# Five-axis desktop robot arm, 3D printed

## Who needs it and why
- Technical colleges and robotics clubs want an arm that students can watch, program and repair.
- It picks up small objects with a two-finger gripper and sets them down elsewhere on the bench.

## Goals
- Carry 500 g, held in the gripper 550 mm from the base's axis of rotation.
- Grip objects up to 30 mm wide.
- Turn at the base through at least 300°.
- Turn any joint through 90° in 3 s or less.
- Find its own position after switching on, without alignment by hand.

## Safety
- One stop control cuts every drive. It is reached from outside the arm's range and withstands a 200 N push.
- On a stop or a loss of power, the loaded arm may sink slowly but must not fall.

## Limits
- Mass: 7 kg at most, so that one person can carry it.
- The fixed housings and brackets, without cables, fit on a 400 × 400 mm board.
- The board has threaded M3 inserts that take 6 mm of screw.
- Supply: 24 V DC, 100 W. Commands come from a laptop over USB.
- Use: lessons of about two hours, indoors, 15 to 30 °C, some dust, no liquids.

## Service
- Every motor and belt, if it has belts, can be changed with hand tools.
- Motors, bearings and fasteners are standard sizes that a college can reorder.

## Making and cost
- Ten a year.
- A middle-priced product: colleges compare it with kits, but it must survive students.
- The maker is a small print and machine shop. Its largest print bed is 250 × 250 mm, and there is no budget for moulds or castings.

**Design reasoning**

## What 500 g at arm's length asks

At 550 mm the arm should still have a bend in it, so that it can lift and lower. I make the links 235 and 230 mm, set the shoulder 30 mm ahead of the base axis and hold the object 138 mm beyond the wrist. Straight forward that reaches 30 + 235 + 230 + 138 = 633 mm, and I size the drives there.

The payload alone asks 4.9 N × 0.603 m = 3.0 N m of the shoulder. With estimated link masses the total is about 8.6 N m, with 3.3 at the elbow and 0.9 at the wrist.

## Where the motors sit

| Choice | Taken | Alternative | Why it loses |
|---|---|---|---|
| Elbow motor | in the upper arm, 81 mm from the shoulder | at the elbow | 0.54 kg moved out 154 mm adds 0.8 N m to the shoulder |
| Wrist motor | 46 mm behind the elbow | at the wrist | 0.25 kg moved 276 mm adds 0.7 N m to elbow and shoulder |
| Shoulder gearing | 5:1 belt, then planets | belt alone | 8.6 N m / 38.2 mm = 225 N of belt pull |
| Elbow gearing | gearhead, belt, 4:1 planets | no planets | 3.3 N m / 9.55 mm = 346 N |
| Fingers | two racks on one pinion | swinging fingers | the jaws would not stay parallel |

I allow about 110 N on a 10 mm belt of 3 mm pitch, an estimate still to be tested. Meeting that with a belt alone would need a shoulder pulley 156 mm across.

The base motor stands on the bench, 180 mm from the axis. This keeps the base housing 39 mm high, top plate included.

## Two reducers inside the joints

**Shoulder.** The shaft is a 13-tooth sun. Four 17-tooth planets turn on fixed pins, and the 47-tooth ring is printed in the arm's root. That gives 47/13 = 3.6, or 18:1 with the belt. The belt then pulls 8.6 / 3.6 / 0.0382 = 62 N. Each mesh carries 8.6 / 0.0235 / 4 = 91 N, so each 6 mm pin takes 183 N. Acting 10.7 mm out, that bends it to 92 MPa.

**Elbow.** A 15-tooth sun, three 15-tooth planets and a 45-tooth ring give 4:1, or 44:1 in all. The belt pulls 3.3 / 4 / 0.00955 = 86 N.

Printed rings come out tight, so I thin their teeth by 0.16 mm. The price is lost motion.

## Torque, axis by axis

Rated torques are estimates after losses.

| Axis | Motor and gearing | Needs, N m | Rated, N m |
|---|---|---|---|
| Base | 0.42 N m, 5:1 | 1.0 (0.46 kg m² × 2.1 rad/s²) | 1.4 |
| Shoulder | 2.5 N m at half current, 18:1 | 8.6 | 13 |
| Elbow | 0.42 N m at 0.8 of 1.5 A, 44:1 | 3.3 | 5 |
| Wrist pitch | 0.125 N m at half current, 54:1 | 0.9 | 1.7 |
| Roll | 0.26 N m, direct | 0.1 (4.9 N, 20 mm off centre) | 0.18 |
| Gripper | 20 kg cm servo | 0.15 | 0.6, limited |

At a friction of 0.3 each finger must press with 4.9 / 0.6 = 8.2 N. The limited servo gives 0.6 / 2 / 0.009 = 33 N.

The turret tilts on two 6005 bearings, 21.65 mm apart between centres. About 9.5 N m loads each with 440 N. Printed rings hold them, and four 5 mm dowels take each ring's side load.

## What is printed and what is metal

Ten a year rules out tooling. Prints give the large hollow shapes. Metal goes where threads, small shafts or flat mounting faces carry the load.

| Pieces | Material | Process and what it asks |
|---|---|---|
| Upper arm and covers, three belt covers, elbow ring gear, shoulder foot, loom guide, gripper body, servo plate, wrist bracket, controller case | PETG | printed; arm pockets have 45° roofs; belt covers lie on their roofs, with support under the ears; bearing seats in arm, head cover and ring gear bored |
| Forearm, base housing, bearing rings, racks, fingers, small elbow rings | PLA | printed; main bearing seats bored |
| Base motor bracket, tail block | ASA | printed solid; stands the motors' warmth |
| Base pulley | PA12 | nylon powder print, for true teeth |
| Base plate, platform, side plates, arm plate, elbow hub | 6061-T6 | milled; flat outlines, holes first |
| Spindle, carriers, roll hub, metal spacers, sleeves and wrist distance ring | 6061-T6 | turned |
| Shoulder shaft | 42CrMo4 | turned, hobbed; necks clear the hob |
| Sun shaft, wrist shaft | C45 | turned; sun hobbed |
| Planets, idler roller | acetal | turned; planets hobbed |
| Gripper pinion; idler post | brass; stainless 303 | turned; pinion broached and hobbed |
| Driver board | FR4 | circuit board |

The upper arm fits diagonally on the 250 mm bed: it spans 235 / √2 + 30 + 35 = 231 mm each way. The forearm, 344 mm long, doesn't, so it is spliced in two.

## Stopping, homing and wiring

Every arm axis ends on a hard stop both ways. At start-up it runs softly onto one, and the driver's stall signal sets zero. This saves switches and their wires.

A brake would hold the arm but adds mass and cost at the joints. Instead, three relays short the shoulder, elbow and wrist pitch windings when power goes. I estimate that the loaded shoulder and elbow then sink at about 6°/s, so the arm is parked folded.

With a 14:1 gearhead the wrist's load would ask 0.9 / 28 = 0.032 N m of its motor. That is a quarter of the motor's holding torque, where shoulder and elbow ask under a fifth of theirs, and it might run away. So the gearhead is 27:1, and the load asks 0.9 / 54 = 0.017 N m. The motor gives 0.125 / √2 = 0.088 N m per ampere. At an estimated 3 Ω a phase it resists with 0.088² / 3 = 0.0026 N m for each rad/s, so it turns at 6.5 rad/s and the wrist sinks at 6.5 / 54 = 0.12 rad/s, or 7°/s. All three joints must be tested with 500 g in the gripper before release.

The stop button hangs on 1.8 m of lead. The forearm's looms leave through its side and turn onto the elbow axis, where folding only twists them. Loose loops serve the base and shoulder.

Motors, servo, metal pulleys, belts, bearings and fasteners are bought.

## Building and servicing it

1. Melt in the inserts, press in the bearings and build the base.
2. Build the elbow reducer into the upper arm, then tension its belt and screw on the cover.
3. Slide the arm onto the shoulder planets and close the side plates. Tension and cover the shoulder belt, then stand them on the platform.
4. Lower the spindle into the base and screw on its pulley from below. Screw the base down, then tension and cover its belt.
5. Add forearm, wrist and gripper, then tension the wrist belt and plug in.

The shoulder, elbow and wrist belts run outside the links. The base belt needs the base lifted off its nine screws. A bare belt can draw a student's finger into a pulley. So printed covers, 2 mm thick, close in the base, shoulder and elbow belts, and a wall closes the back of the base motor's bracket. The covers come off with two, three and four screws. The elbow's weighs about 40 g and adds 0.06 N m to the shoulder.

The wrist belt is still bare, which is a miss: it needs a cover before release. Looms and screws fill the forearm under it, and its motor slides to tension it, so where a cover can be fixed has to be worked out. The model doesn't have this one.

## Check against the brief

| Target | Verdict |
|---|---|
| 500 g at 550 mm | Reach met: 633 mm forward, 569 over the back. Load to be tested: the roll motor's own bearings carry about 0.55 N m |
| 30 mm grip | Met: 36 mm |
| 300° at the base | Met: 330° between stops; cable loops to be tested |
| 90° in 3 s | To be tested: the slowest joint is planned at 40°/s, 2.25 s plus ramps |
| Finds its position | To be tested |
| Stop control, 200 N | Reach met if the button is kept beyond the fingertips' 643 mm, which its 1.8 m lead allows; cut-off and strength to be tested |
| No fall without power | To be tested: by estimate shoulder and elbow sink at 6°/s and the wrist at 7°/s |
| 7 kg | Met by estimate: 5.9 kg |
| 400 × 400 mm board | Met: about 290 × 280 mm |
| M3 inserts, 6 mm | Met: 14 mm screws through 8 mm lugs |
| 24 V, 100 W, USB | Voltage met: drivers and fan run on 24 V. The 5 A fuse would pass 120 W, so the draw must be measured with all axes moving; commands to be tested |
| Two-hour lessons, 15 to 30 °C, dust | To be tested: the motors' heat in the prints, and dust on the belts under their covers |
| Hand-tool service, standard parts | Met: screws hold every motor and pulley; motors are NEMA 14, 17 and 23, bearings and screws catalogue sizes |
| 250 mm bed, no moulds | Met: 231 mm at most; all printed, machined or bought |
| Middle price, survives students | Not costed: parts and shop hours must be added up and compared with kits. Rough handling to be tested |

Weak spots that stay open:
- **Lost motion.** As drawn, the elbow has 0.18 mm at 15 mm radius, or 0.7°, which is 4.5 mm at the fingertips. The shoulder has 0.9°. Gravity usually holds the gears on one flank, but this is no precision arm. The brief sets no accuracy, so the colleges must be asked whether this will do.
- **Elbow belt.** At the drive's rated 5 N m it would pull 131 N, above my allowance. A jam may make it jump. It needs a wider belt, or larger pulleys at both ends, before release.
- **Shoulder pulley.** Two set screws on flats carry 2.4 N m and need thread-locker.
- **Shoulder cable.** Its loop lies loose on the bench and must be kept clear of the work. It needs a guard, which isn't in the model yet.

design.py (build123d, millimetres) builds the pieces and their assembly, and ends with product, the parts list, where each made piece names the folder of its shop programs. Its other words: bodies: what moves as one, the first standing still; joins: how the copies of a body hold; joints: a tree, each at 0 in the pose drawn; stops: copies that meet at the end of a range; couples: gears, screws, belts and cables; cables: drawn only; order: each copy with the way it comes from, and how far; show: about six seconds of the product at work; stands: false if it is held, hung or bolted down; mounted: what a wall, door or bench holds; beside: lies by the product; planet: wheels on a carrier; yearly: how many are made in a year; spec: the ratings, loads, sizes and flows of such a product; drives: what moves each axis; tools: tool points with their payload. Part 1 of 4:

FILE: design.py
"""A five-axis desktop arm with printed links, milled plates, steppers, toothed belts and a rack gripper."""

import math
from functools import cache

from build123d import *


# ---------------------------------------------------------------- axes and pose
SHOULDER_X, SHOULDER_H = -30, 145
UPPER_L, FORE_L, TOOL_L = 235, 230, 148  # stretched out, the gripper's mounting plate is 557 from the base's axis
BENCH = 6  # the screws that hold the robot down go this far into threaded inserts in the bench
ROLL_OFFSET = 9  # the roll axis lies in front of the upper arm's middle plane
BASE_YAW, UPPER_ANGLE, ELBOW_FOLD, WRIST_BEND = 6, 72.5, 146.2, 53.3
# Each axis ends on a stop both ways, and finds its zero against one of them
BASE_SWING, ARM_LIMITS, FOLD_LIMITS, PITCH_SWING, ROLL_SWING = 165, (10, 190), (-100, ELBOW_FOLD), 100, 170
STOP_PIN, BASE_STOP_R, ELBOW_STOP_R, PITCH_STOP_R = 4, 40.5, 23.3, 22

# ---------------------------------------------------------------- stock and standard sizes
PLATE, THIN_PLATE = 6.35, 4.76
M3, M4, M5, M6 = 3, 4, 5, 6
CLEAR = {M3: 3.4, M4: 4.5, M5: 5.5, M6: 6.6}
PITCH = {M3: 0.5, M4: 0.7, M5: 0.8, M6: 1}
CAP_HEAD = {M3: (5.5, 2.5), M4: (7, 3), M6: (10, 5)}  # ISO 4762: head, key
SUNK_HEAD = {M3: (6.72, 2), M4: (8.96, 2.5)}  # ISO 10642: head, key
NUT = {M3: (5.5, 2.4), M4: (7, 3.2), M6: (10, 5.2)}  # ISO 4032: flats, height
INSERT_L, SINK = 6, 1.2  # heat-set inserts; depth of the sunk heads in printed covers
BEARINGS = {"6708": (40, 50, 6), "6005": (25, 47, 12), "6805": (25, 37, 7), "608": (8, 22, 7), "688": (8, 16, 5), "685": (5, 11, 5)}
F608_FLANGE = (25, 1.5)
NEMA23, NEMA23_HOLES, NEMA23_PILOT = 57, 47.14, 38.1
NEMA17, NEMA17_HOLES, NEMA17_PILOT = 42.3, 31, 22
NEMA14, NEMA14_HOLES = 35.2, 26
BELT_PITCH, BELT_W, BELT_LAND, BELT_BACK = 3, 10, 0.38, 0.85  # HTD 3M: pitch line to land and to back
PULLEY_W, PULLEY_FLANGE = 11, 1
EDGE, LEAD_IN, SLIP, LOOSE = 0.3, 0.5, 0.2, 0.7  # broken edge on metal; mouth of a printed seat; play of a snug and of a loose print
PRESS, PRINT_PRESS, VENT = 0.02, 0.05, 2.6  # interference in metal and in prints; the hole that goes on from an insert with a short screw
K5, G6, END_PLAY = 0.005, 0.01, 0.25  # oversize of a pressed journal, undersize of one that slides in; what a stack between two bearings is short of its room
PUSH_FIT = 0.02  # play of a dowel or an outer ring that goes in by hand
MODULE, BACKLASH, PLANET_BACKLASH, RING_BACKLASH, PLANET_PLAY = 1, 0.02, 0.06, 0.16, 0.03  # both reducers: off a sun's tooth, a planet's and a printed ring's; a planet on its pin

# ---------------------------------------------------------------- base
BASE_R, BASE_FLAT, FLOOR_R = 51.5, -52, 54
FLOOR_H, FLOOR_WELL, WALL_TOP, WALL_R = 8, 3, 33, 42.5
BASE_TOP = WALL_TOP + PLATE
RIM_R, LUG_R, LUG_W = 47, 60.5, 10
RIM_ANGLES, RIM_X = (-78, -39, 0, 39, 78), (-20, -47)
WINDOW_W, WINDOW_TOP = 74, 20  # the belt's way out of the flat side
RING_D, RING_H, RING_SCREW_R, RING_SEAT = 72, 13.65, 30, 7
RING_BORE, RING_DOWEL = 42, 5
RING_TOP, RING_BOTTOM = BASE_TOP + RING_H, WALL_TOP - RING_H
SPINDLE_SCREW_R, SPINDLE_PILOT, SPINDLE_COLLAR, SPINDLE_END = 8, 8, 31, 16.5
BASE_BELT_Z, BASE_CENTRES, BASE_TEETH = 12, 180.4, (80, 16, 170)  # wheel, pinion, belt
BRACKET_H, BRACKET_T, BRACKET_L, BRACKET_SLOT_Y = 30, 4, 44, 30
COVER_WALL, COVER_EAR = 2, 5  # of all the belt covers
BASE_TUNNEL, BASE_COVER_SCREWS = ((-154.5, 16), (-53, 35)), [(-85, 36), (-85, -36)]  # each end of the base belt's cover, and half its room there

# ---------------------------------------------------------------- turret (x to the right, y up, z to the front)
PLATFORM_TOP, PLATFORM_R, PLATFORM_W, PLATFORM_RIGHT = 60.5, 42.5, 65, 72
PLATFORM_Z = PLATFORM_TOP - PLATE
CHEEK_GAP, CHEEK_R, CHEEK_RIGHT, CHEEK_CORNER = 48.3, 42.5, 76, 117
CHEEK_IN = CHEEK_GAP / 2
CHEEK_OUT = CHEEK_IN + PLATE
CHEEK_LIP, FRONT_SEAT, REAR_SEAT = 13, BEARINGS["688"][1] + PUSH_FIT, BEARINGS["688"][1] - PRESS / 2
REAR_OPENING, REAR_RELIEF = 9, 5.3  # the rear plate closes in round the shaft's end, clear of the inner ring
FRONT_FEET, REAR_FEET, FOOT_TAP = (-64, -30, 4, 46), (-64, -30, 4), 7.5  # screws from below
FRONT_DOWELS, REAR_DOWELS, CHEEK_DOWEL, CHEEK_DOWEL_DEPTH = (-47, 60), (-47, -13), 3, 7  # they line the two plates up
SHOULDER_CENTRES, SHOULDER_SLOPE, SHOULDER_TEETH, SHOULDER_BELT_Z = 94, -36.2, (80, 16, 114), 41
MOTOR_SLIDE, MOTOR_OPENING, MOTOR_SEAT, MOTOR_RECESS = 1.6, 23, NEMA23_PILOT + 0.2, 2
SPARE_HOLE, SPARE_HOLE_D = (28.5, 125.5), 8
FOOT_SPAN, FOOT_RELIEF = (-70, 11), 37  # the block between the plates
FOOT_BOLTS = [(-56, 99.5), (-31, 89), (-6, 99.5)]
FOOT_LOW_SCREW, FOOT_FRONT_SCREW = (-56, 74), (-6, 74)
TURRET_CLIP = (-8, 135)
SHOULDER_SHAFT_END, SHOULDER_FLAT = 75, 3.3
SHOULDER_COVER_SCREWS = [(46, 124), (11, 80), (-66, 112)]

# ---------------------------------------------------------------- shoulder reducer, in the arm's root
ROOT_SUN_TEETH, ROOT_PLANET_TEETH, ROOT_PLANET_COUNT = 13, 17, 4
ROOT_RING_TEETH = ROOT_SUN_TEETH + 2 * ROOT_PLANET_TEETH
ROOT_RATIO = -ROOT_RING_TEETH / ROOT_SUN_TEETH  # the planets' pins stand still, and the ring is the arm
ROOT_PLANET_R, ROOT_PIN, ROOT_PLANET_W = MODULE * (ROOT_SUN_TEETH + ROOT_PLANET_TEETH) / 2, 6, 20.8
ROOT_GEAR_Z, ROOT_COLLAR = (-5, 16.5), 42.5

# ---------------------------------------------------------------- upper arm (x from shoulder to elbow, z to the front)
UPPER_W, UPPER_T, HEAD_R, ROOT_END, NECK_R, UPPER_EDGE = 60, 46, 35, -28.5, 15, 2.5
UPPER_FRONT, UPPER_BACK = UPPER_T / 2, -UPPER_T / 2
UPPER_PART = UPPER_BACK + 5  # the rear covers meet the arm here
INLAY_SPAN, INLAY_CORNER, TONGUE_X, TONGUE_W = (43, 138), 4, 117, 21
INLAY_Z = UPPER_FRONT - THIN_PLATE
ELBOW_MOTOR_X, GEARHEAD_R, GEARHEAD_PILOT, GEARHEAD = 81, 17.5, 25, 42
GEARHEAD_SEAT = GEARHEAD_PILOT + 0.1
IDLER, IDLER_D, IDLER_PIN = (108, -10), 12, 9
IDLER_SLOT, IDLER_SLIDE, IDLER_NUT = (IDLER[0], IDLER[1] + 1), 8, (10, 5)  # takes up 2.4 of belt; a DIN 557 square nut
ELBOW_TEETH, ELBOW_BELT_Z = (20, 18, 122), 35.5
ELBOW_COVER_SCREWS = [(96, 24.5), (96, -24.5)]  # in the arm plate; two more go into inserts near the elbow
INLAY_SCREWS = [(x, s * y) for x, y in ((53.5, 22), (109, 22), (129, 20)) for s in (1, -1)]
UPPER_LONG_SCREWS = [(36, 22.5), (36, -22.5), (129, 0)]
UPPER_SHORT_SCREWS = [(197, 20), (197, -20)]
HEAD_SCREW_R = 31
LEAD_NOTCH = (7.5, 12)  # the elbow motor's lead passes here as the motor goes in
STOP_GROOVE_W, STOP_GROOVE_DEPTH = 4.6, 4  # for the elbow's stop pin
# The guide on the far side takes the looms round the tail's sweep, onto the elbow's axis
GUIDE_POST, GUIDE_TOE, GUIDE_FOOT_T, GUIDE_W, GUIDE_Z, GUIDE_SCREW_X = (112, 125), 148, 6, 16, (-145, -155), (134, 144)
LOOM_BORE = 11.1  # a 7/16 inch P-clip

# ---------------------------------------------------------------- elbow reducer
DISC_D, DISC_GROOVE_D, SUN_END = 54, 44, 66
SUN_TEETH, PLANET_TEETH = 15, 15
RING_TEETH = SUN_TEETH + 2 * PLANET_TEETH
ELBOW_RATIO = 1 + RING_TEETH / SUN_TEETH
PLANET_R, PLANET_PIN, PLANET_W = MODULE * (SUN_TEETH + PLANET_TEETH) / 2, 5, 10.4
GEAR_Z = (4.5, 15.5)
SUN_PLAY = 0.6  # the sun's shoulder stands off the pilot bearing, wherever the wedge keys seat the ring gear
RETAINER_TOP, BOSS_TOP, LIP, SPACER_L = -2.5, -4, 1.5, 3.5
O_RING, O_RING_GAP = (48, 2), 1.6  # squeezed by a fifth, it holds the ring gear's keys in their seats
CUP_END = RETAINER_TOP + O_RING_GAP
KEY_W, KEY_R, KEY_Z, KEY_TAPER, KEY_ANGLES = 6, 29.5, (9, 17), 20, (60, 180, 300)
CARRIER_D, COLLAR_D, OUTER_LAND = 41, 28.6, 33
HUB_L, HUB_W, HUB_CORNER, HUB_BACK, HUB_HOLES, HUB_PIN, HUB_PIN_R = 70, 30, 4, -39.5, (56, 16), 4, 8.5
HUB_FRONT = HUB_BACK + PLATE

# ---------------------------------------------------------------- forearm (x from elbow to wrist, z to the front)
FORE_W, FORE_FRONT, FORE_PART, FORE_BACK = 42, -25, -43, -55
TAIL_END, WRIST_HEAD_R, FORE_WALL, FORE_SKIN = -78, 36, 4, 3.5
SPLICE_X, TAB_X, TAB_W, COVER_SPLIT = 110, 90, 16, 62
SCREW_Y, BOSS_D = 15, 8
ROOT_LONG = [(80, SCREW_Y), (100, SCREW_Y), (100, -SCREW_Y)]
ROOT_SHORT = [(80, -SCREW_Y)]
HEAD_LONG, HEAD_SHORT = [(100, 0), (196, SCREW_Y)], [(196, -SCREW_Y)]
HEAD_BLIND = [(FORE_L + 22, SCREW_Y), (FORE_L + 22, -SCREW_Y)]
TAIL_BLIND = [(52, SCREW_Y), (52, -SCREW_Y)]
TAIL_SCREWS = [(-68, SCREW_Y), (-68, -SCREW_Y)]
LOOM_EXIT_X, WRIST_SOCKET_X, TAIL_SOCKET_X, SOCKET_H = 34, 160, -48, 6
GROMMET_W, GROMMET_H, LOOMS = 18, 8.5, {"pitch": (-4.5, 4.3), "wrist": (3.5, 6.1)}  # each loom's place in the grommet and its diameter
PITCH_CENTRES, PITCH_TEETH, PITCH_BELT_Z = 275.9, (36, 18, 211), -63.5
TAIL_MOTOR_X = FORE_L - PITCH_CENTRES
BLOCK_L, BLOCK_END, BLOCK_T, BLOCK_SLIDE = 33, -84, 5, 3
BLOCK_REAR = TAIL_MOTOR_X - BLOCK_L / 2
JACK_L, JACK_W, JACK_Z, JACK_HEAD_X = 8, 12, -49, TAIL_END + 3  # the tongue and the screw that tension the pitch belt
TAIL_GEARHEAD_D, TAIL_GEARHEAD_L, TAIL_GEARHEAD_R, TAIL_PILOT = 28, 28, 11, 16

# ---------------------------------------------------------------- wrist (x along the tool, z to the front)
DISC_R, DISC_Z, DISC_EDGE, WRIST_SCREW_R, WRIST_PILOT = 29, (-21.5, -12.5), 0.8, 9.5, 6
WRIST_FLANGE_D, WRIST_FLANGE_T, WRIST_SHAFT_END, WRIST_FLAT = 28, 3, -78, 3.5
SHELF_X, SHELF_T, SHELF_W, SHELF_FRONT, GUSSET_T = 41, 5, 51, 34.5, 3.9
SHELF_SEAT = 4  # under the heads of the roll motor's screws

# ---------------------------------------------------------------- hand (z along the tool from the wrist axis, y to the front)
ROLL_HUB_Z, ROLL_HUB_D, ROLL_FLANGE_D, ROLL_SCREW_R, ROLL_SET_Z = (46.5, 53.5, 57.5), 12, 24, 9, 50.3
SERVO_BASE, SERVO_EARS, SERVO_CASE, SERVO_SPLINE = 62, (89.5, 92), 99.5, 104
SERVO_L, SERVO_W, SERVO_MID, SERVO_HOLES, SPLINE_D, SPLINE_TEETH = 40, 20, -10, (49, 10), 5.9, 25  # standard-size servo
SERVO_PLATE_L, SERVO_PLATE_R = 57, 15
PINION_TEETH, RACK_Z, RACK_SPAN, RACK_OUT = 18, (100.5, 106.5), (-36, 15), 17.8
PINION_THINNER, RACK_THICKER, RACK_FILLET = 0.3, 0.15, 0.3  # the brass teeth leave room for stouter printed ones
GRIP_L, GRIP_W, GRIP_Z, RAIL_H, POST_W = 80, 41, (106.7, 112.7), 2.5, 15.4
SLIDE_Y, SLIDE_W, SLIDE_SPAN, FINGER_SCREWS = 14, 5.4, (-31.5, 13.5), (-28.5, 10.5)
FINGER_Z, FINGER_BASE_T, HALF_GAP, OPEN_MORE = 113, 6, 12, 6
NUT_SEAT, FINGER_SINK = 107.5, 2.2

# ---------------------------------------------------------------- controller, behind the base
CASE_AT, CASE_L, CASE_W, CASE_H, CASE_WALL, LID_T, LID_SINK = (-20, 134), 128, 104, 44, 2.4, 4, 1
CASE_EARS, EAR_T, LID_CLIP = [(x, CASE_W / 2 + 5) for x in (-30, 30)], 4, (35, 0)
BOARD_L, BOARD_W, BOARD_T, BOARD_Z, BOARD_HOLE_D = 121, 97, 1.6, 7, 3.2
BOARD_HOLES = [(x, y) for x in (-56, 56) for y in (-44, 44)]
PLUG_Y, PLUG_H, PLUG_BAY = -42.5, 10, -36
PLUG_X = {"shoulder": -42, "base": -22, "elbow": -2, "pitch": 18, "wrist": 39}
LID_SCREWS = [(s * (CASE_L / 2 + 2), y) for s in (1, -1) for y in (-28, 44)]
FAN_AT, FAN, FAN_HOLES = (-22, -14), 40, 32
USB_Y, INLET_Y = 24, 24
STOP_TERMINAL, STOP_PITCH, FAN_PLUG = (22, 36), 3.96, (-52, 7)
# The stop button is held in the hand, outside the arm's reach, on 1.8 m of lead. Here it is put down, with its lead coiled round it
PENDANT_AT, PENDANT_W, PENDANT_H, PENDANT_LEAD, COIL_R, COIL_TURNS = (-15, 290), 40, 38, 5, 44, 6
GLAND_D, GLAND_Z = 12, 31

UP = (Align.CENTER, Align.CENTER, Align.MIN)
FLIP = Rot(180, 0, 0)
JACK = Pos(0, 0, JACK_Z) * Rot(0, 90, 0)


# ================================================================ geometry helpers
def polar(r, angle, centre=(0, 0)):
    return centre[0] + r * math.cos(math.radians(angle)), centre[1] + r * math.sin(math.radians(angle))


def ring_of(r, count, start=0, centre=(0, 0)):
    return [polar(r, start + 360 * k / count, centre) for k in range(count)]


def square_of(side, centre=(0, 0)):
    return [(centre[0] + i * side / 2, centre[1] + j * side / 2) for i in (1, -1) for j in (1, -1)]


def corners_of(length, width):
    return [(i * length / 2, j * width / 2) for i in (1, -1) for j in (1, -1)]


def apart(d, r):
    """The angle between two pins of diameter d that touch on a circle of radius r."""
    return 2 * math.degrees(math.asin(d / 2 / r))


def clip_loop(bore):
    """The middle of a P-clip's loop: beside its screw, and over its seat."""
    return bore / 2 + 6, bore / 2 + 1


def pitch_radius(teeth):
    return teeth * BELT_PITCH / (2 * math.pi)


def wrap(circles):
    """A taut line anticlockwise round circles (x, y, r), r negative where it is hollow: centre, r, start angle and sweep of each arc."""
    normals = []
    for (x0, y0, r0), (x1, y1, r1) in zip(circles, circles[1:] + circles[:1]):
        normals.append(math.degrees(math.atan2(y1 - y0, x1 - x0) - math.acos((r0 - r1) / math.hypot(x1 - x0, y1 - y0))))
    return [((x, y), r, normals[k - 1], (normals[k] - normals[k - 1]) % 360 - 360 * (r < 0)) for k, (x, y, r) in enumerate(circles)]


def outline(circles):
    arcs = wrap(circles)
    with BuildSketch() as sketch:
        with BuildLine():
            for (centre, r, start, sweep), (after, r_after, start_after, _) in zip(arcs, arcs[1:] + arcs[:1]):
                if r:
                    ThreePointArc(*[polar(r, start + sweep * f, centre) for f in (0, 0.5, 1)])
                Line(polar(r, start + sweep, centre), polar(r_after, start_after, after))
        make_face()
    return sketch.sketch


def pad(sketch, z0, z1, mode=Mode.ADD):
    extrude(sketch.moved(Pos(0, 0, min(z0, z1))), amount=abs(z1 - z0), dir=(0, 0, 1), mode=mode)


def boss(spots, d, z0, z1, mode=Mode.ADD):
    with Locations(*[(x, y, min(z0, z1)) for x, y in spots]):
        Cylinder(d / 2, abs(z1 - z0), align=UP, mode=mode)


def drill(spots, d, z0, z1):
    boss(spots, d, z0, z1, Mode.SUBTRACT)


def block(xs, ys, zs, mode=Mode.ADD):
    with Locations((sum(xs) / 2, sum(ys) / 2, sum(zs) / 2)):
        Box(abs(xs[1] - xs[0]), abs(ys[1] - ys[0]), abs(zs[1] - zs[0]), mode=mode)


def pocket(xs, ys, zs):
    block(xs, ys, zs, Mode.SUBTRACT)


def both(width):
    return -width / 2, width / 2


def cone(spots, d, z, into, depth):
    """A 90 degree mouth, d across in the face at z; into is +1 or -1, the way into the piece."""
    with Locations(*[Pos(x, y, z) * Rot(0 if into > 0 else 180, 0, 0) for x, y in spots]):
        Cone(d / 2, d / 2 - depth, depth, align=UP, mode=Mode.SUBTRACT)


def seat(spots, d, mouth, floor):
    """A printed seat with its lead-in."""
    drill(spots, d, mouth, floor)
    cone(spots, d + 2 * LEAD_IN, mouth, 1 if floor > mouth else -1, LEAD_IN)


def countersink(spots, size, z, through, sink=0):
    into, head = (1 if through > z else -1), SUNK_HEAD[size][0]
    drill(spots, CLEAR[size], z, through)
    if sink:
        drill(spots, head, z, z + into * sink)
    cone(spots, head, z + into * sink, into, (head - CLEAR[size]) / 2)


def insert_holes(spots, z, into, size=M3, through=None, d=CLEAR[M3]):
    drill(spots, size + 1, z, z + into * (INSERT_L + 1))
    if through is not None:
        drill(spots, d, z, through)


def blind_holes(spots, d, z, into, depth):
    """They end in the drill's point."""
    drill(spots, d, z, z + into * depth)
    with Locations(*[Pos(x, y, z + into * depth) * Rot(0 if into > 0 else 180, 0, 0) for x, y in spots]):
        Cone(d / 2, 0, 0.3 * d, align=UP, mode=Mode.SUBTRACT)


def blind_taps(spots, size, z, into, depth):
    """Tapped holes that end in the tap drill's hole and point."""
    drill(spots, size, z, z + into * depth)
    blind_holes(spots, size - PITCH[size], z, into, depth + 3 * PITCH[size])


def cross_hole(d, z, r0, r1, angle=0):
    with Locations(Rot(0, 0, angle) * Pos(r0, 0, z) * Rot(0, 90, 0)):
        Cylinder(d / 2, r1 - r0, align=UP, mode=Mode.SUBTRACT)


def slots(spots, width, travel, angle):
    with BuildSketch() as sketch:
        with Locations(*spots):
            SlotCenterToCenter(travel, width, rotation=angle)
    return sketch.sketch


def contour(steps):
    """(r, z) along a turned outside or bore, from steps (d, z0, z1) in rising z; the outer corners are broken."""
    points = []
    for k, (d, z0, z1) in enumerate(steps):
        r, (below, above) = d / 2, [steps[j][0] / 2 if 0 <= j < len(steps) else 0 for j in (k - 1, k + 1)]
        points += [(max(r - EDGE, below), z0), (r, z0 + EDGE)] if below < r else [(r, z0)]
        points += [(r, z1 - EDGE), (max(r - EDGE, above), z1)] if above < r else [(r, z1)]
    return list(dict.fromkeys(points))


def turned(steps, bore=0):
    """The half section of a turned piece, to be revolved about Z."""
    z0, z1, r = steps[0][1], steps[-1][2], bore / 2
    inside = [(r + EDGE, z1), (r, z1 - EDGE), (r, z0 + EDGE), (r + EDGE, z0)] if bore else [(0, z1), (0, z0)]
    with BuildSketch(Plane.XZ) as sketch:
        Polygon(*contour(steps), *inside, align=None)
    return sketch.sketch


def gear(teeth, addendum=1, dedendum=1.25, thinner=BACKLASH):
    """A 20 degree involute wheel with a tooth on +x."""
    pitch, angle = MODULE * teeth / 2, math.radians(20)
    base, root, tip = pitch * math.cos(angle), pitch - dedendum * MODULE, pitch + addendum * MODULE
    involute = lambda a: math.tan(a) - a
    half = lambda r: math.degrees((math.pi * MODULE / 2 - thinner) / (2 * pitch) + involute(angle) - involute(math.acos(min(base / r, 1))))
    radii = [max(base, root) + (tip - max(base, root)) * k / 4 for k in range(5)]
    with BuildSketch() as sketch:
        with BuildLine():
            for k in range(teeth):
                middle, step = 360 * k / teeth, 360 / teeth
                for side in (-1, 1):
                    Spline(*[polar(r, middle + side * half(r)) for r in radii])
                    if root < base:
                        Line(polar(root, middle + side * half(base)), polar(base, middle + side * half(base)))
                ThreePointArc(*[polar(tip, middle + side * half(tip)) for side in (-1, 0, 1)])
                ThreePointArc(polar(root, middle + half(root)), polar(root, middle + step / 2), polar(root, middle + step - half(root)))
        make_face()
    return sketch.sketch


def belt_wheel(teeth):
    """HTD 3M grooves, with one on +x."""
    r, step = pitch_radius(teeth) - BELT_LAND, 360 / teeth
    half = math.degrees(1 / r)
    with BuildSketch() as sketch:
        with BuildLine():
            for k in range(teeth):
                ThreePointArc(polar(r, k * step - half), polar(r - 1.3, k * step), polar(r, k * step + half))
                ThreePointArc(polar(r, k * step + half), polar(r, (k + 0.5) * step), polar(r, (k + 1) * step - half))
        make_face()
    return sketch.sketch


def spline_points(d):
    """The servo's 25-tooth spline."""
    return [polar(d / 2 - 0.3 * (k % 2), 180 * k / SPLINE_TEETH) for k in range(2 * SPLINE_TEETH)]


def spline(d):
    with BuildSketch() as sketch:
        Polygon(*spline_points(d), align=None)
    return sketch.sketch


class BeltRun:
    """A belt's pitch line round its wheels; the first wheel has a groove at the angle given."""

    def __init__(self, wheels, teeth, groove):
        self.wheels, self.teeth, self.arcs = wheels, teeth, wrap(wheels)
        self.parts = []
        for (centre, r, start, sweep), (after, r_after, start_after, _) in zip(self.arcs, self.arcs[1:] + self.arcs[:1]):
            self.parts += [r * math.radians(sweep), math.dist(polar(r, start + sweep, centre), polar(r_after, start_after, after))]
        self.length = sum(self.parts)
        self.step = self.length / teeth
        self.first = wheels[0][2] * math.radians((groove - self.arcs[0][2]) % 360) % BELT_PITCH

    def point(self, s, out):
        s, k = s % self.length, 0
        while s > self.parts[k]:
            s, k = s - self.parts[k], k + 1
        centre, r, start, sweep = self.arcs[k // 2]
        if k % 2:
            return polar(s, start + sweep + 90, polar(r + out, start + sweep, centre))
        return polar(r + out, start + math.degrees(s / r), centre)

    def pinion_turn(self, near):
        """The turn, near the angle given, at which the second wheel's grooves take the belt's teeth."""
        _, r, start, _ = self.arcs[1]
        before = sum(self.parts[:2])
        tooth = self.first + self.step * round((before + self.parts[2] / 2 - self.first) / self.step)
        angle, step = start + math.degrees((tooth - before) / r), math.degrees(BELT_PITCH / r)
        return angle + step * round((near - angle) / step)


def belt_cover(wheels, base, roof, hub_d, screws, ears):
    """Wheels give the room inside. The first one's hub turns in a hole in the roof; each ear runs between two places, and is cut away inside."""
    with BuildPart() as part:
        pad(outline([(x, y, r + COVER_WALL) for x, y, r in wheels]), base + LEAD_IN, roof + COVER_WALL)
        for ends in ears:
            pad(outline([(x, y, COVER_EAR) for x, y in ends]), base, base + EAR_T)
        pad(outline(wheels), base, roof, Mode.SUBTRACT)
        drill([wheels[0][:2]], hub_d + 3, roof, roof + COVER_WALL)
        drill(screws, CLEAR[M3], base, base + EAR_T)
        drill(screws, 6.2, base + EAR_T, roof + COVER_WALL)  # the wall makes way for a head and its key
    return part.part


# ================================================================ worked-out places
RIM_SCREWS = [polar(RIM_R, a) for a in RIM_ANGLES] + [(x, s * RIM_R) for x in RIM_X for s in (1, -1)]
LUGS = [(polar(LUG_R, a), a) for a in RIM_ANGLES] + [((x, s * LUG_R), s * 90) for x in RIM_X for s in (1, -1)]
RING_SCREWS, RING_DOWELS = ring_of(RING_SCREW_R, 4, 22.5), ring_of(RING_SCREW_R, 4, 0)
TURRET_STOP = [(-BASE_STOP_R, 0)]
BASE_STOPS = [polar(BASE_STOP_R, s * (180 - BASE_SWING - apart(STOP_PIN, BASE_STOP_R)) - BASE_YAW) for s in (1, -1)]
UNDER_SCREWS = [(x, -y) for x, y in RING_SCREWS]
SPINDLE_TOP_SCREWS, SPINDLE_LOW_SCREWS = ring_of(SPINDLE_SCREW_R, 4, 45), ring_of(SPINDLE_SCREW_R, 4, 0)
BRACKET_SCREWS = [(x, s * BRACKET_SLOT_Y) for x in (-11, 11) for s in (1, -1)]
CHEEK_MID = CHEEK_IN + PLATE / 2
PLATFORM_SCREWS = [(x, -CHEEK_MID) for x in FRONT_FEET] + [(x, CHEEK_MID) for x in REAR_FEET]
PLATFORM_DOWELS = [(x, -CHEEK_MID) for x in FRONT_DOWELS] + [(x, CHEEK_MID) for x in REAR_DOWELS]
SHOULDER_AT = (SHOULDER_X, SHOULDER_H)
SHOULDER_MOTOR_AT = polar(SHOULDER_CENTRES, SHOULDER_SLOPE, SHOULDER_AT)
SHOULDER_MOTOR_SCREWS = square_of(NEMA23_HOLES, SHOULDER_MOTOR_AT)
ROOT_PLANETS, ROOT_SCREWS = ring_of(ROOT_PLANET_R, ROOT_PLANET_COUNT), ring_of(ROOT_PLANET_R, ROOT_PLANET_COUNT, 45)
CHEEK_PINS, CHEEK_SCREWS = ([(SHOULDER_X + x, SHOULDER_H + y) for x, y in spots] for spots in (ROOT_PLANETS, ROOT_SCREWS))
ROOT_BEARING_Z = UPPER_PART - F608_FLANGE[1]
GUIDE_Y, GUIDE_TIP = -clip_loop(LOOM_BORE)[0], UPPER_L - clip_loop(LOOM_BORE)[1]
GUIDE_SCREWS = [(x, GUIDE_Y) for x in GUIDE_SCREW_X]
ELBOW_AT, ELBOW_MOTOR_AT, WRIST_AT = (UPPER_L, 0), (ELBOW_MOTOR_X, 0), (FORE_L, 0)
GEARHEAD_SCREWS = ring_of(GEARHEAD_R, 4, 0, ELBOW_MOTOR_AT)
HEAD_SCREWS = ring_of(HEAD_SCREW_R, 3, 0, ELBOW_AT)
PLANETS = ring_of(PLANET_R, 3)
HUB_SCREWS, HUB_PINS, ELBOW_STOP = corners_of(*HUB_HOLES), ring_of(HUB_PIN_R, 2, 90), [(ELBOW_STOP_R, 0)]
DISC_STOP = [(0, PITCH_STOP_R)]
PITCH_STOPS = [polar(PITCH_STOP_R, 90 + s * (PITCH_SWING + apart(CAP_HEAD[M3][0], PITCH_STOP_R)), WRIST_AT) for s in (1, -1)]
ROLL_STOP_R = M3 / 2 / math.sin(math.radians(180 - ROLL_SWING) / 2)
SHELF_STOP, HAND_STOP = [(ROLL_STOP_R, 0)], [(-ROLL_STOP_R, 0)]
WRIST_SCREWS, ROLL_SCREWS = ring_of(WRIST_SCREW_R, 6, 30), ring_of(ROLL_SCREW_R, 4, 45)
TAIL_GEARHEAD_SCREWS = ring_of(TAIL_GEARHEAD_R, 4, 45, (TAIL_MOTOR_X, 0))
SERVO_SCREWS = [(SERVO_MID + i * SERVO_HOLES[0] / 2, j * SERVO_HOLES[1] / 2) for i in (1, -1) for j in (1, -1)]
RACK_SCREWS = [(x, SLIDE_Y) for x in FINGER_SCREWS]
FAN_SCREWS = square_of(FAN_HOLES, FAN_AT)
CENTRE = [(0, 0)]

BASE_RUN = BeltRun([(0, 0, pitch_radius(BASE_TEETH[0])), (-BASE_CENTRES, 0, pitch_radius(BASE_TEETH[1]))], BASE_TEETH[2], -BASE_YAW)
SHOULDER_RUN = BeltRun([(*SHOULDER_AT, pitch_radius(SHOULDER_TEETH[0])), (*SHOULDER_MOTOR_AT, pitch_radius(SHOULDER_TEETH[1]))], SHOULDER_TEETH[2], ROOT_RATIO * UPPER_ANGLE)
ELBOW_RUN = BeltRun([(*ELBOW_AT, pitch_radius(ELBOW_TEETH[0])), (*ELBOW_MOTOR_AT, pitch_radius(ELBOW_TEETH[1])), (*IDLER, -IDLER_D / 2 - BELT_BACK)], ELBOW_TEETH[2], ELBOW_RATIO * ELBOW_FOLD)
PITCH_RUN = BeltRun([(*WRIST_AT, pitch_radius(PITCH_TEETH[0])), (TAIL_MOTOR_X, 0, pitch_radius(PITCH_TEETH[1]))], PITCH_TEETH[2], WRIST_BEND)

# Turned pieces: (diameter, from, to). Journals are k5, or g6 where a whole link goes on with them; the seats of pulleys and hubs have their play taken off the shaft.
SPINDLE = [(25 - G6, SPINDLE_END, RING_TOP), (SPINDLE_COLLAR, RING_TOP, PLATFORM_Z), (SPINDLE_PILOT - 0.04, PLATFORM_Z, PLATFORM_Z + 4)]
SPINDLE_SPACER = [(SPINDLE_COLLAR, RING_BOTTOM + 12, RING_TOP - 12)]
SUN_NECK = 10.4  # bears on a 688's inner ring, and clears the hob
ROOT_SUN_Z = (ROOT_GEAR_Z[0] + 1, ROOT_GEAR_Z[1] - 0.5)
SHOULDER_SHAFT = [(8 - G6, -CHEEK_IN - 5.5, ROOT_BEARING_Z + 7), (SUN_NECK, ROOT_BEARING_Z + 7, ROOT_SUN_Z[0]), (MODULE * (ROOT_SUN_TEETH + 2), *ROOT_SUN_Z),
                  (SUN_NECK, ROOT_SUN_Z[1], CHEEK_IN), (8 + K5, CHEEK_IN, CHEEK_OUT), (7.98, CHEEK_OUT, SHOULDER_SHAFT_END)]
SHOULDER_SPACER = [(SUN_NECK, END_PLAY - CHEEK_IN, ROOT_BEARING_Z)]
SHOULDER_CARRIER = [(40 + K5, ROOT_GEAR_Z[1], ROOT_GEAR_Z[1] + 6), (ROOT_COLLAR, ROOT_GEAR_Z[1] + 6, CHEEK_IN)]
SHOULDER_PLANET = [(MODULE * (ROOT_PLANET_TEETH + 2), 0, ROOT_PLANET_W)]
IDLER_TOP = ELBOW_BELT_Z + PULLEY_W / 2
IDLER_POST = [(IDLER_D, UPPER_FRONT, IDLER_TOP - PULLEY_W), (IDLER_PIN - 0.08, IDLER_TOP - PULLEY_W, IDLER_TOP)]
IDLER_ROLLER = [(IDLER_D, IDLER_TOP - PULLEY_W + 0.2, IDLER_TOP - 0.2)]
SUN_BEARING_Z, PILOT_BEARING_Z = UPPER_FRONT - LIP - 5, GEAR_Z[0] - 6
SUN_SHOULDER, SUN_Z = PILOT_BEARING_Z + BEARINGS["685"][2] + SUN_PLAY, (GEAR_Z[0] + 0.75, GEAR_Z[1] - 0.5)
SUN_SHAFT = [(5 - G6, PILOT_BEARING_Z + 0.5, SUN_SHOULDER), (6.8, SUN_SHOULDER, SUN_Z[0]), (MODULE * (SUN_TEETH + 2), *SUN_Z),
             (SUN_NECK, SUN_Z[1], SUN_BEARING_Z), (8 + K5, SUN_BEARING_Z, ELBOW_BELT_Z - PULLEY_W / 2 - PULLEY_FLANGE), (5.98, ELBOW_BELT_Z - PULLEY_W / 2 - PULLEY_FLANGE, SUN_END)]
PLANET = [(MODULE * (PLANET_TEETH + 2), 0, PLANET_W)]
CARRIER = [(25 - G6, HUB_FRONT + 0.3, BOSS_TOP), (COLLAR_D, BOSS_TOP, RETAINER_TOP + 0.5), (CARRIER_D, RETAINER_TOP + 0.5, GEAR_Z[0])]
ELBOW_SPACER = [(COLLAR_D, 0, SPACER_L)]
ELBOW_SLEEVE = [(COLLAR_D, HUB_FRONT, UPPER_BACK + LIP)]
WRIST_FLANGE_Z = DISC_Z[0] - WRIST_FLANGE_T
WRIST_SHAFT = [(8 - G6, WRIST_SHAFT_END, FORE_FRONT - LIP), (10.2, FORE_FRONT - LIP, WRIST_FLANGE_Z),
               (WRIST_FLANGE_D, WRIST_FLANGE_Z, DISC_Z[0]), (WRIST_PILOT - 0.2, DISC_Z[0], DISC_Z[0] + 3)]
WRIST_SPACER = [(12, PITCH_BELT_Z + PULLEY_W / 2 + PULLEY_FLANGE, FORE_BACK + LIP)]
WRIST_GAP = (FORE_BACK + LIP + 7, FORE_FRONT - LIP - 7)  # between the two 608 bearings
WRIST_DISTANCE_RING = [(BEARINGS["608"][1] - PRINT_PRESS - PUSH_FIT, WRIST_GAP[0], WRIST_GAP[1] - END_PLAY)]
WRIST_SLEEVE = [(12, *WRIST_GAP)]
ROLL_HUB = [(ROLL_HUB_D, ROLL_HUB_Z[0], ROLL_HUB_Z[1]), (ROLL_FLANGE_D, ROLL_HUB_Z[1], ROLL_HUB_Z[2])]
PINION = [(MODULE * (PINION_TEETH + 2), *RACK_Z)]
SPLINE_SOCKET, SPLINE_PILOT, CHIP_ROOM = SPLINE_D + 0.05, 5.3, 0.8
SPACER_BORE, SHAFT_SPACER_BORE, IDLER_POST_BORE, ROLL_BORE, WRIST_LAND = 25.1, 8.1, 6.1, 5, 17
PLANET_BORE, ROOT_PLANET_BORE = PLANET_PIN + PLANET_PLAY, ROOT_PIN + PLANET_PLAY
CARRIER_TAP, SPINDLE_TAP, CARRIER_RELIEF, PIN_DEPTH, HUB_PIN_DEPTH, CENTRE_HOLE = 16, 12, 8, 7.5, 10.5, 2
SHOULDER_FLAT_Z, SUN_FLAT, SUN_FLAT_Z, WRIST_FLAT_Z = (48, 57.6), 2.5, (42, SUN_END), (WRIST_SHAFT_END, -69.5)

# Bought pulleys: teeth, bore, flange, hub diameter, hub length, set screw, its length, flat of the shaft, angles of the screws.
PULLEYS = {
    "Base pinion": (BASE_TEETH[1], 5, 21, 14, 6.5, M3, 4, 2, (0,)),
    "Shoulder pinion": (SHOULDER_TEETH[1], 8, 21, 18, 6.5, M4, 5, 3.5, (0,)),
    "Shoulder pulley": (SHOULDER_TEETH[0], 8, 0, 30, 12.5, M5, 10, SHOULDER_FLAT, (180, 270)),
    "Elbow pinion": (ELBOW_TEETH[1], 8, 22, 18, 6.5, M4, 5, 3.5, (0,)),
    "Elbow pulley": (ELBOW_TEETH[0], 6, 24, 15, 7, M4, 5, SUN_FLAT, (0,)),
    "Pitch pinion": (PITCH_TEETH[1], 6, 22, 15, 6.5, M4, 5, 2.5, (0,)),
    "Pitch pulley": (PITCH_TEETH[0], 8, 38, 20, 7, M4, 6, WRIST_FLAT, (0,)),
}


# ================================================================ base
def d_shape(r, flat):
    with BuildSketch() as sketch:
        Circle(r)
        with Locations((flat / 2, 0)):
            Rectangle(-flat, 2 * r)
        split(bisect_by=Plane.YZ.offset(flat))
    return sketch.sketch


def make_base_floor():
    """Open in the middle, so that pulley and belt go in from below."""
    with BuildPart() as part:
        with BuildSketch() as plan:
            add(d_shape(FLOOR_R, BASE_FLAT))
            for spot, angle in LUGS:
                with Locations(polar(-LUG_W / 2, angle, spot)):
                    RectangleRounded(2 * LUG_W, LUG_W - 0.2, 3.5, rotation=angle)
        extrude(amount=FLOOR_H)
        drill(CENTRE, 2 * WALL_R, 0, FLOOR_H)
        pocket((BASE_FLAT, 0), both(WINDOW_W), (FLOOR_WELL, FLOOR_H))
        insert_holes(RIM_SCREWS, FLOOR_H, -1)
        drill([spot for spot, _ in LUGS], CLEAR[M3], 0, FLOOR_H)
    return part.part


def make_base_wall():
    with BuildPart() as part:
        pad(d_shape(BASE_R, BASE_FLAT), FLOOR_H, WALL_TOP)
        pad(d_shape(WALL_R, BASE_FLAT + 4), FLOOR_H, WALL_TOP, Mode.SUBTRACT)
        pocket((BASE_FLAT, 0), both(WINDOW_W), (FLOOR_H, WINDOW_TOP))
        drill(RIM_SCREWS, CLEAR[M3], FLOOR_H, WALL_TOP)
    return part.part


def make_base_plate():
    with BuildPart() as part:
        with BuildSketch(Plane.XY.offset(WALL_TOP)) as plan:
            add(d_shape(BASE_R, BASE_FLAT))
            fillet(plan.vertices().group_by(Axis.X)[0], 1)
        extrude(amount=PLATE)
        drill(CENTRE, RING_BORE, WALL_TOP, BASE_TOP)
        drill(RIM_SCREWS, CLEAR[M3], WALL_TOP, BASE_TOP)
        drill(RING_SCREWS + UNDER_SCREWS, M3, WALL_TOP, BASE_TOP)
        drill(RING_DOWELS, RING_DOWEL - PRESS, WALL_TOP, BASE_TOP)
        drill(BASE_STOPS, STOP_PIN - PRESS, WALL_TOP, BASE_TOP)
    return part.part


def make_bearing_ring():
    """One stands on the base plate and one hangs under it; each seats a 6005 bearing, and four dowels in reamed holes take its side load."""
    _, outside, width = BEARINGS["6005"]
    with BuildPart() as part:
        boss(CENTRE, RING_D, 0, RING_H)
        chamfer(part.edges().filter_by(GeomType.CIRCLE), LEAD_IN)
        drill(CENTRE, RING_BORE, 0, RING_H)
        seat(CENTRE, outside - PRINT_PRESS, RING_H, RING_H - width)
        drill(RING_SCREWS, CLEAR[M3], 0, RING_H)
        drill(RING_SCREWS, 6.2, RING_SEAT, RING_H)
        seat(RING_DOWELS, RING_DOWEL, 0, RING_H)
    return part.part


def make_spindle():
    with BuildPart() as part:
        revolve(turned(SPINDLE), Axis.Z)
        blind_taps(SPINDLE_TOP_SCREWS, M4, PLATFORM_Z, -1, SPINDLE_TAP)
        blind_taps(SPINDLE_LOW_SCREWS, M4, SPINDLE_END, 1, SPINDLE_TAP)
    return part.part


def make_spindle_spacer():
    with BuildPart() as part:
        revolve(turned(SPINDLE_SPACER, SPACER_BORE), Axis.Z)
    return part.part


def make_base_pulley():
    low, high = BASE_BELT_Z - PULLEY_W / 2, BASE_BELT_Z + PULLEY_W / 2
    with BuildPart() as part:
        pad(belt_wheel(BASE_TEETH[0]), low, high)
        boss(CENTRE, 2 * pitch_radius(BASE_TEETH[0]) + 4, low - PULLEY_FLANGE, low)
        boss(CENTRE, SPINDLE_COLLAR, high, RING_BOTTOM)
        seat(CENTRE, 25 + SLIP, RING_BOTTOM, SPINDLE_END - 0.3)
        countersink(SPINDLE_LOW_SCREWS, M4, low - PULLEY_FLANGE, SPINDLE_END)
        drill(ring_of(26, 6), 15, low - PULLEY_FLANGE, high)
    return part.part


def make_base_belt_cover():
    """A tunnel on the bench, from the base's window to the motor bracket."""
    (x0, y0), (x1, y1) = BASE_TUNNEL
    with BuildPart() as part:
        pad(outline([(x, y, COVER_EAR) for x, y in BASE_COVER_SCREWS]), 0, EAR_T)
        for more, top, mode in ((COVER_WALL, WINDOW_TOP + COVER_WALL, Mode.ADD), (0, WINDOW_TOP, Mode.SUBTRACT)):
            with BuildSketch(mode=Mode.PRIVATE) as plan:
                Polygon((x0, -y0 - more), (x1, -y1 - more), (x1, y1 + more), (x0, y0 + more), align=None)
            pad(plan.sketch, 0, top, mode)
        drill(BASE_COVER_SCREWS, CLEAR[M3], 0, EAR_T)
    return part.part


def make_motor_bracket():
    """Bridges the base belt; the slots in its feet tension it."""
    inside, foot = 18, BRACKET_SLOT_Y + 6
    outside, deck = inside + BRACKET_T + 2, BRACKET_H - BRACKET_T
    with BuildPart() as part:
        with BuildSketch(Plane.YZ) as profile:
            half = [(inside, deck), (inside, 0), (foot, 0), (foot, BRACKET_T), (outside, BRACKET_T), (outside, BRACKET_H)]
            Polygon(*half, *[(-y, z) for y, z in reversed(half)], align=None)
            fillet(profile.vertices().filter_by(lambda v: abs(abs(v.X) - outside) < 0.1), 1.5)
        extrude(amount=BRACKET_L / 2, both=True)
        block((-BRACKET_L / 2, 3 - BRACKET_L / 2), both(2 * inside + 2), (0, BRACKET_H - 1))  # keeps fingers off the pinion
        drill(CENTRE, NEMA17_PILOT + 2 * SLIP, deck, BRACKET_H)
        pocket((0, BRACKET_L / 2), both(NEMA17_PILOT + 2 * SLIP), (deck, BRACKET_H))
        drill(square_of(NEMA17_HOLES), CLEAR[M3], deck, BRACKET_H)
        drill(square_of(NEMA17_HOLES), 6.2, 0, deck)
        pad(slots(BRACKET_SCREWS, CLEAR[M3], 6, 0), 0, BRACKET_T, Mode.SUBTRACT)
    return part.part


# ================================================================ turret
def make_platform():
    with BuildPart() as part:
        with BuildSketch(Plane.XY.offset(PLATFORM_Z)) as plan:
            left = SHOULDER_X - CHEEK_R
            with Locations(((left + PLATFORM_RIGHT) / 2, 0)):
                RectangleRounded(PLATFORM_RIGHT - left, PLATFORM_W, 4)
            Circle(PLATFORM_R)
            fillet(plan.vertices().filter_by(lambda v: abs(v.X) < PLATFORM_R and abs(v.Y) > 1), 4)
        extrude(amount=PLATE)
        drill(CENTRE, SPINDLE_PILOT, PLATFORM_Z, PLATFORM_TOP)
        drill(SPINDLE_TOP_SCREWS, CLEAR[M4], PLATFORM_Z, PLATFORM_TOP)
        countersink(PLATFORM_SCREWS, M3, PLATFORM_Z, PLATFORM_TOP)
        drill(PLATFORM_DOWELS, CHEEK_DOWEL - PRESS, PLATFORM_Z, PLATFORM_TOP)
        drill(TURRET_STOP, STOP_PIN - PRESS, PLATFORM_Z, PLATFORM_TOP)
    return part.part


def cheek_features(inner, outer, seat_d, feet, dowels):
    """What both side plates have: the seat of a 688 bearing, open to the inside, and holes for screws and dowels in the lower edge."""
    _, outside, width = BEARINGS["688"]
    into = 1 if outer > inner else -1
    drill([SHOULDER_AT], seat_d, inner, inner + into * width)
    cone([SHOULDER_AT], outside + 2 * EDGE, inner, into, EDGE)
    with Locations(Pos(0, PLATFORM_TOP, (inner + outer) / 2) * Rot(-90, 0, 0)):
        blind_taps([(x, 0) for x in feet], M3, 0, 1, FOOT_TAP)
        blind_holes([(x, 0) for x in dowels], CHEEK_DOWEL + PUSH_FIT, 0, 1, CHEEK_DOWEL_DEPTH)


def make_front_plate():
    left = SHOULDER_X - CHEEK_R
    with BuildPart() as part:
        pad(outline([(left + 1, PLATFORM_TOP + 1, 1), (CHEEK_RIGHT - 1, PLATFORM_TOP + 1, 1), (CHEEK_RIGHT - 6, CHEEK_CORNER, 6), (*SHOULDER_AT, CHEEK_R)]), CHEEK_IN, CHEEK_OUT)
        cheek_features(CHEEK_IN, CHEEK_OUT, FRONT_SEAT, FRONT_FEET, FRONT_DOWELS)
        drill([SHOULDER_AT], CHEEK_LIP, CHEEK_IN, CHEEK_OUT)
        drill(CHEEK_PINS, ROOT_PIN + PUSH_FIT, CHEEK_IN, CHEEK_OUT)
        drill(CHEEK_SCREWS, CLEAR[M4], CHEEK_IN, CHEEK_OUT)
        drill([SHOULDER_MOTOR_AT], MOTOR_OPENING, CHEEK_IN, CHEEK_OUT)
        pad(slots([SHOULDER_MOTOR_AT], MOTOR_SEAT, MOTOR_SLIDE, SHOULDER_SLOPE), CHEEK_IN, CHEEK_IN + MOTOR_RECESS, Mode.SUBTRACT)
        pad(slots(SHOULDER_MOTOR_SCREWS, CLEAR[M4], MOTOR_SLIDE, SHOULDER_SLOPE), CHEEK_IN, CHEEK_OUT, Mode.SUBTRACT)
        drill([SPARE_HOLE], SPARE_HOLE_D, CHEEK_IN, CHEEK_OUT)
        drill(FOOT_BOLTS + [FOOT_LOW_SCREW] + SHOULDER_COVER_SCREWS, M3, CHEEK_IN, CHEEK_OUT)
        drill([FOOT_FRONT_SCREW], CLEAR[M3], CHEEK_IN, CHEEK_OUT)
    return part.part


def make_rear_plate():
    with BuildPart() as part:
        pad(outline([(SHOULDER_X - CHEEK_R + 1, PLATFORM_TOP + 1, 1), (SHOULDER_X + CHEEK_R - 1, PLATFORM_TOP + 1, 1), (*SHOULDER_AT, CHEEK_R)]), -CHEEK_OUT, -CHEEK_IN)
        cheek_features(-CHEEK_IN, -CHEEK_OUT, REAR_SEAT, REAR_FEET, REAR_DOWELS)
        drill([SHOULDER_AT], CHEEK_LIP, -CHEEK_IN, -CHEEK_IN - REAR_RELIEF)
        drill([SHOULDER_AT], REAR_OPENING, -CHEEK_IN, -CHEEK_OUT)
        drill(FOOT_BOLTS + [FOOT_LOW_SCREW], CLEAR[M3], -CHEEK_OUT, -CHEEK_IN)
        drill([TURRET_CLIP], M3, -CHEEK_OUT, -CHEEK_IN)
    return part.part


def make_shoulder_belt_cover():
    wheels = [(*SHOULDER_AT, pitch_radius(SHOULDER_TEETH[0]) + BELT_BACK + 2), (*SHOULDER_MOTOR_AT, PULLEYS["Shoulder pinion"][2] / 2 + 2.5)]
    roof = SHOULDER_BELT_Z + PULLEY_W / 2 + PULLEY_FLANGE + 1.5
    ears = (SHOULDER_COVER_SCREWS[:2], [SHOULDER_COVER_SCREWS[2], SHOULDER_AT])
    return belt_cover(wheels, CHEEK_OUT, roof, PULLEYS["Shoulder pulley"][3], SHOULDER_COVER_SCREWS, ears)


def make_shoulder_foot():
    """Spaces the side plates, and arches over the spindle's screws. The arm lies on its sloping top at either end of its swing."""
    slope = math.radians(ARM_LIMITS[0])
    top = [(x, SHOULDER_H + (x - SHOULDER_X) * math.tan(slope) - UPPER_W / 2 / math.cos(slope)) for x in FOOT_SPAN]
    with BuildPart() as part:
        with BuildSketch(Plane.XY.offset(-CHEEK_IN)) as profile:
            (x0, x1), arch = FOOT_SPAN, PLATFORM_TOP + 6
            Polygon((x0, PLATFORM_TOP), (-14, PLATFORM_TOP), (-11, arch), (x1, arch), *top[::-1], align=None)
            fillet(profile.vertices().sort_by(Axis.Y)[-2:], 1.5)
            with Locations(SHOULDER_AT):
                Circle(FOOT_RELIEF, mode=Mode.SUBTRACT)
            with Locations((FOOT_BOLTS[1][0], 75)):
                RectangleRounded(34, 15, 4, mode=Mode.SUBTRACT)
            with Locations(*[(FOOT_BOLTS[1][0] + x, 93) for x in (-13, 13)]):
                Circle(6.5, mode=Mode.SUBTRACT)
        extrude(amount=CHEEK_GAP)
        drill(FOOT_BOLTS + [FOOT_LOW_SCREW], CLEAR[M3], -CHEEK_IN, CHEEK_IN)
        insert_holes([FOOT_FRONT_SCREW], CHEEK_IN, -1)
    return part.part


def flat(r, zs, angle=0):
    with Locations(Rot(0, 0, angle) * Pos(r + 2, 0, sum(zs) / 2)):
        Box(4, 10, abs(zs[1] - zs[0]), mode=Mode.SUBTRACT)

def centre_hole(z, into):
    """For the tailstock."""
    with Locations(Pos(0, 0, z) * Rot(0 if into > 0 else 180, 0, 0)):
        Cone(CENTRE_HOLE / 2, 0, CENTRE_HOLE / 2 / math.tan(math.radians(30)), align=UP, mode=Mode.SUBTRACT)


def sun_teeth(teeth, zs):
    with BuildSketch(mode=Mode.PRIVATE) as gaps:
        Circle(MODULE * teeth)
        add(gear(teeth, 1.1), mode=Mode.SUBTRACT)
    pad(gaps.sketch, *zs, Mode.SUBTRACT)


def planet_wheel(blank, bore, teeth):
    with BuildPart() as part:
        revolve(turned(blank, bore), Axis.Z)
        pad(gear(teeth, 1.1, thinner=PLANET_BACKLASH), *blank[0][1:], Mode.INTERSECT)
    return part.part


def ring_teeth(teeth, zs):
    pad(gear(teeth, 1.25, 0.7, -RING_BACKLASH), *zs, Mode.SUBTRACT)


def make_shoulder_shaft():
    """The large pulley turns it, and its teeth are the sun of the reducer in the arm's root."""
    with BuildPart() as part:
        revolve(turned(SHOULDER_SHAFT), Axis.Z)
        sun_teeth(ROOT_SUN_TEETH, ROOT_SUN_Z)
        centre_hole(SHOULDER_SHAFT_END, -1)
        for angle in PULLEYS["Shoulder pulley"][-1]:
            flat(SHOULDER_FLAT, SHOULDER_FLAT_Z, angle)
    return part.part


def make_shoulder_carrier():
    """Fast to the front plate: it holds the planets' pins, shuts in the shaft's 688, and carries the arm on a 6708 bearing."""
    with BuildPart() as part:
        revolve(turned(SHOULDER_CARRIER, CHEEK_LIP), Axis.Z)
        drill(ROOT_PLANETS, ROOT_PIN - PRESS, ROOT_GEAR_Z[1], CHEEK_IN)
        drill(ROOT_SCREWS, M4, ROOT_GEAR_Z[1], CHEEK_IN)
    return part.part


def make_shoulder_planet():
    return planet_wheel(SHOULDER_PLANET, ROOT_PLANET_BORE, ROOT_PLANET_TEETH)


def make_shoulder_spacer():
    with BuildPart() as part:
        revolve(turned(SHOULDER_SPACER, SHAFT_SPACER_BORE), Axis.Z)
    return part.part


# ================================================================ upper arm
@cache
def upper_plan():
    neck_x, neck_y = UPPER_L - 22, UPPER_W / 2 + NECK_R
    with BuildSketch() as plan:
        add(outline([(0, 0, UPPER_W / 2), (neck_x, -neck_y, -NECK_R), (*ELBOW_AT, HEAD_R), (neck_x, neck_y, -NECK_R)]))
        split(bisect_by=Plane.YZ.offset(ROOT_END))
    return plan.sketch


def inlay_plan(play):
    """The aluminium plate's outline, or with play its recess."""
    (x0, x1), side, r, notch = INLAY_SPAN, UPPER_W / 2 - INLAY_CORNER, INLAY_CORNER, TONGUE_W / 2
    circles = [(x0 + r, -side, r), (x1 - r, -side, r), (x1 - 1, -notch - 1, 1), (TONGUE_X + 3, -notch + 3, -3),
               (TONGUE_X + 3, notch - 3, -3), (x1 - 1, notch + 1, 1), (x1 - r, side, r), (x0 + r, side, r)]
    return outline([(x, y, radius + play) for x, y, radius in circles])


def gable(xs, y, width, z0, apex):
    """A pocket with a 45 degree roof, which prints without support."""
    half = width / 2
    with BuildSketch(Plane.YZ.offset(xs[0])) as section:
        Polygon((y - half, z0), (y + half, z0), (y + half, apex - half), (y, apex), (y - half, apex - half), align=None)
    extrude(section.sketch, amount=xs[1] - xs[0], dir=(1, 0, 0), mode=Mode.SUBTRACT)


@cache
def ring_key(z0, play):
    """A wedge with a sloping end, or with play its seat: only the two tapered flanks touch."""
    inner, outer, (waist, top) = DISC_D / 2 - 1, KEY_R + play, KEY_Z
    peak = top + play + outer - inner
    flank = [(KEY_W / 2 + (top - z) * math.tan(math.radians(KEY_TAPER)), z) for z in (waist - 3 * play, peak)]
    half = [(flank[0][0], z0), *flank]
    with BuildPart() as part:
        with BuildSketch(Plane.YZ.offset(inner - 1)):
            Polygon(*half, *[(-y, z) for y, z in reversed(half)], align=None)
        extrude(amount=outer - inner + 1)
        with BuildSketch(Plane.XZ):
            Polygon((inner - 1, z0), (outer, z0), (outer, top + play), (inner, peak), (inner - 1, peak), align=None)
        extrude(amount=2 * KEY_W, both=True, mode=Mode.INTERSECT)
    return part.part


def ring_keys(centre, z0, play, mode):
    """Three of them centre and clock the ring gear without play, and keep it in the head."""
    key = ring_key(z0, play)
    with Locations(*[Pos(*centre) * Rot(0, 0, angle) for angle in KEY_ANGLES]):
        add(key, mode=mode)


def motor_window(z0, z1):
    x0, x1 = (ELBOW_MOTOR_X + x for x in both(NEMA17 + 0.7))
    pocket((x0, x1), both(NEMA17 + 0.7), (z0, z1))
    pocket((x0 - LEAD_NOTCH[0], x0), both(LEAD_NOTCH[1]), (z0, z1))


def make_upper_arm():
    """Its root is the ring gear of the shoulder's reducer, between a 6708 and a flanged 608 bearing."""
    with BuildPart() as part:
        pad(upper_plan(), UPPER_PART, UPPER_FRONT)
        fillet(part.edges().group_by(Axis.Z)[-1], UPPER_EDGE)
        pad(inlay_plan(SLIP), INLAY_Z, UPPER_FRONT, Mode.SUBTRACT)
        for side in (1, -1):
            pocket(INLAY_SPAN, (side * (UPPER_W / 2 - 1.5), side * UPPER_W), (INLAY_Z, UPPER_FRONT))
        motor_window(UPPER_PART, INLAY_Z)
        pocket((ELBOW_MOTOR_X, IDLER[0] + IDLER_NUT[0] / 2 + SLIP), both(37), (UPPER_PART, INLAY_Z))  # its end wall keeps the idler's nut from turning
        gable((30, 55), 0, 34, UPPER_PART, INLAY_Z - 3)
        for side in (1, -1):
            for xs in ((135, 162), (165, 192)):
                gable(xs, side * 13.5, 24, UPPER_PART, UPPER_FRONT - 7.5 if xs[0] < INLAY_SPAN[1] else UPPER_FRONT - 3)
        seat(CENTRE, BEARINGS["6708"][1] - PRESS, UPPER_FRONT, ROOT_GEAR_Z[1])
        ring_teeth(ROOT_RING_TEETH, ROOT_GEAR_Z)
        seat(CENTRE, BEARINGS["608"][1] - PRINT_PRESS, UPPER_PART, ROOT_GEAR_Z[0])
        seat([ELBOW_AT], DISC_D + SLIP, UPPER_PART, UPPER_FRONT)
        ring_keys(ELBOW_AT, UPPER_PART, 2 * SLIP, Mode.SUBTRACT)
        drill(INLAY_SCREWS, CLEAR[M3], UPPER_PART, INLAY_Z)
        insert_holes(UPPER_LONG_SCREWS, UPPER_PART, 1, through=UPPER_FRONT)
        insert_holes(UPPER_SHORT_SCREWS, UPPER_PART, 1, through=UPPER_FRONT, d=VENT)
        insert_holes(HEAD_SCREWS, UPPER_PART, 1)
        insert_holes(UPPER_SHORT_SCREWS, UPPER_FRONT, -1)  # for the belt cover
    return part.part
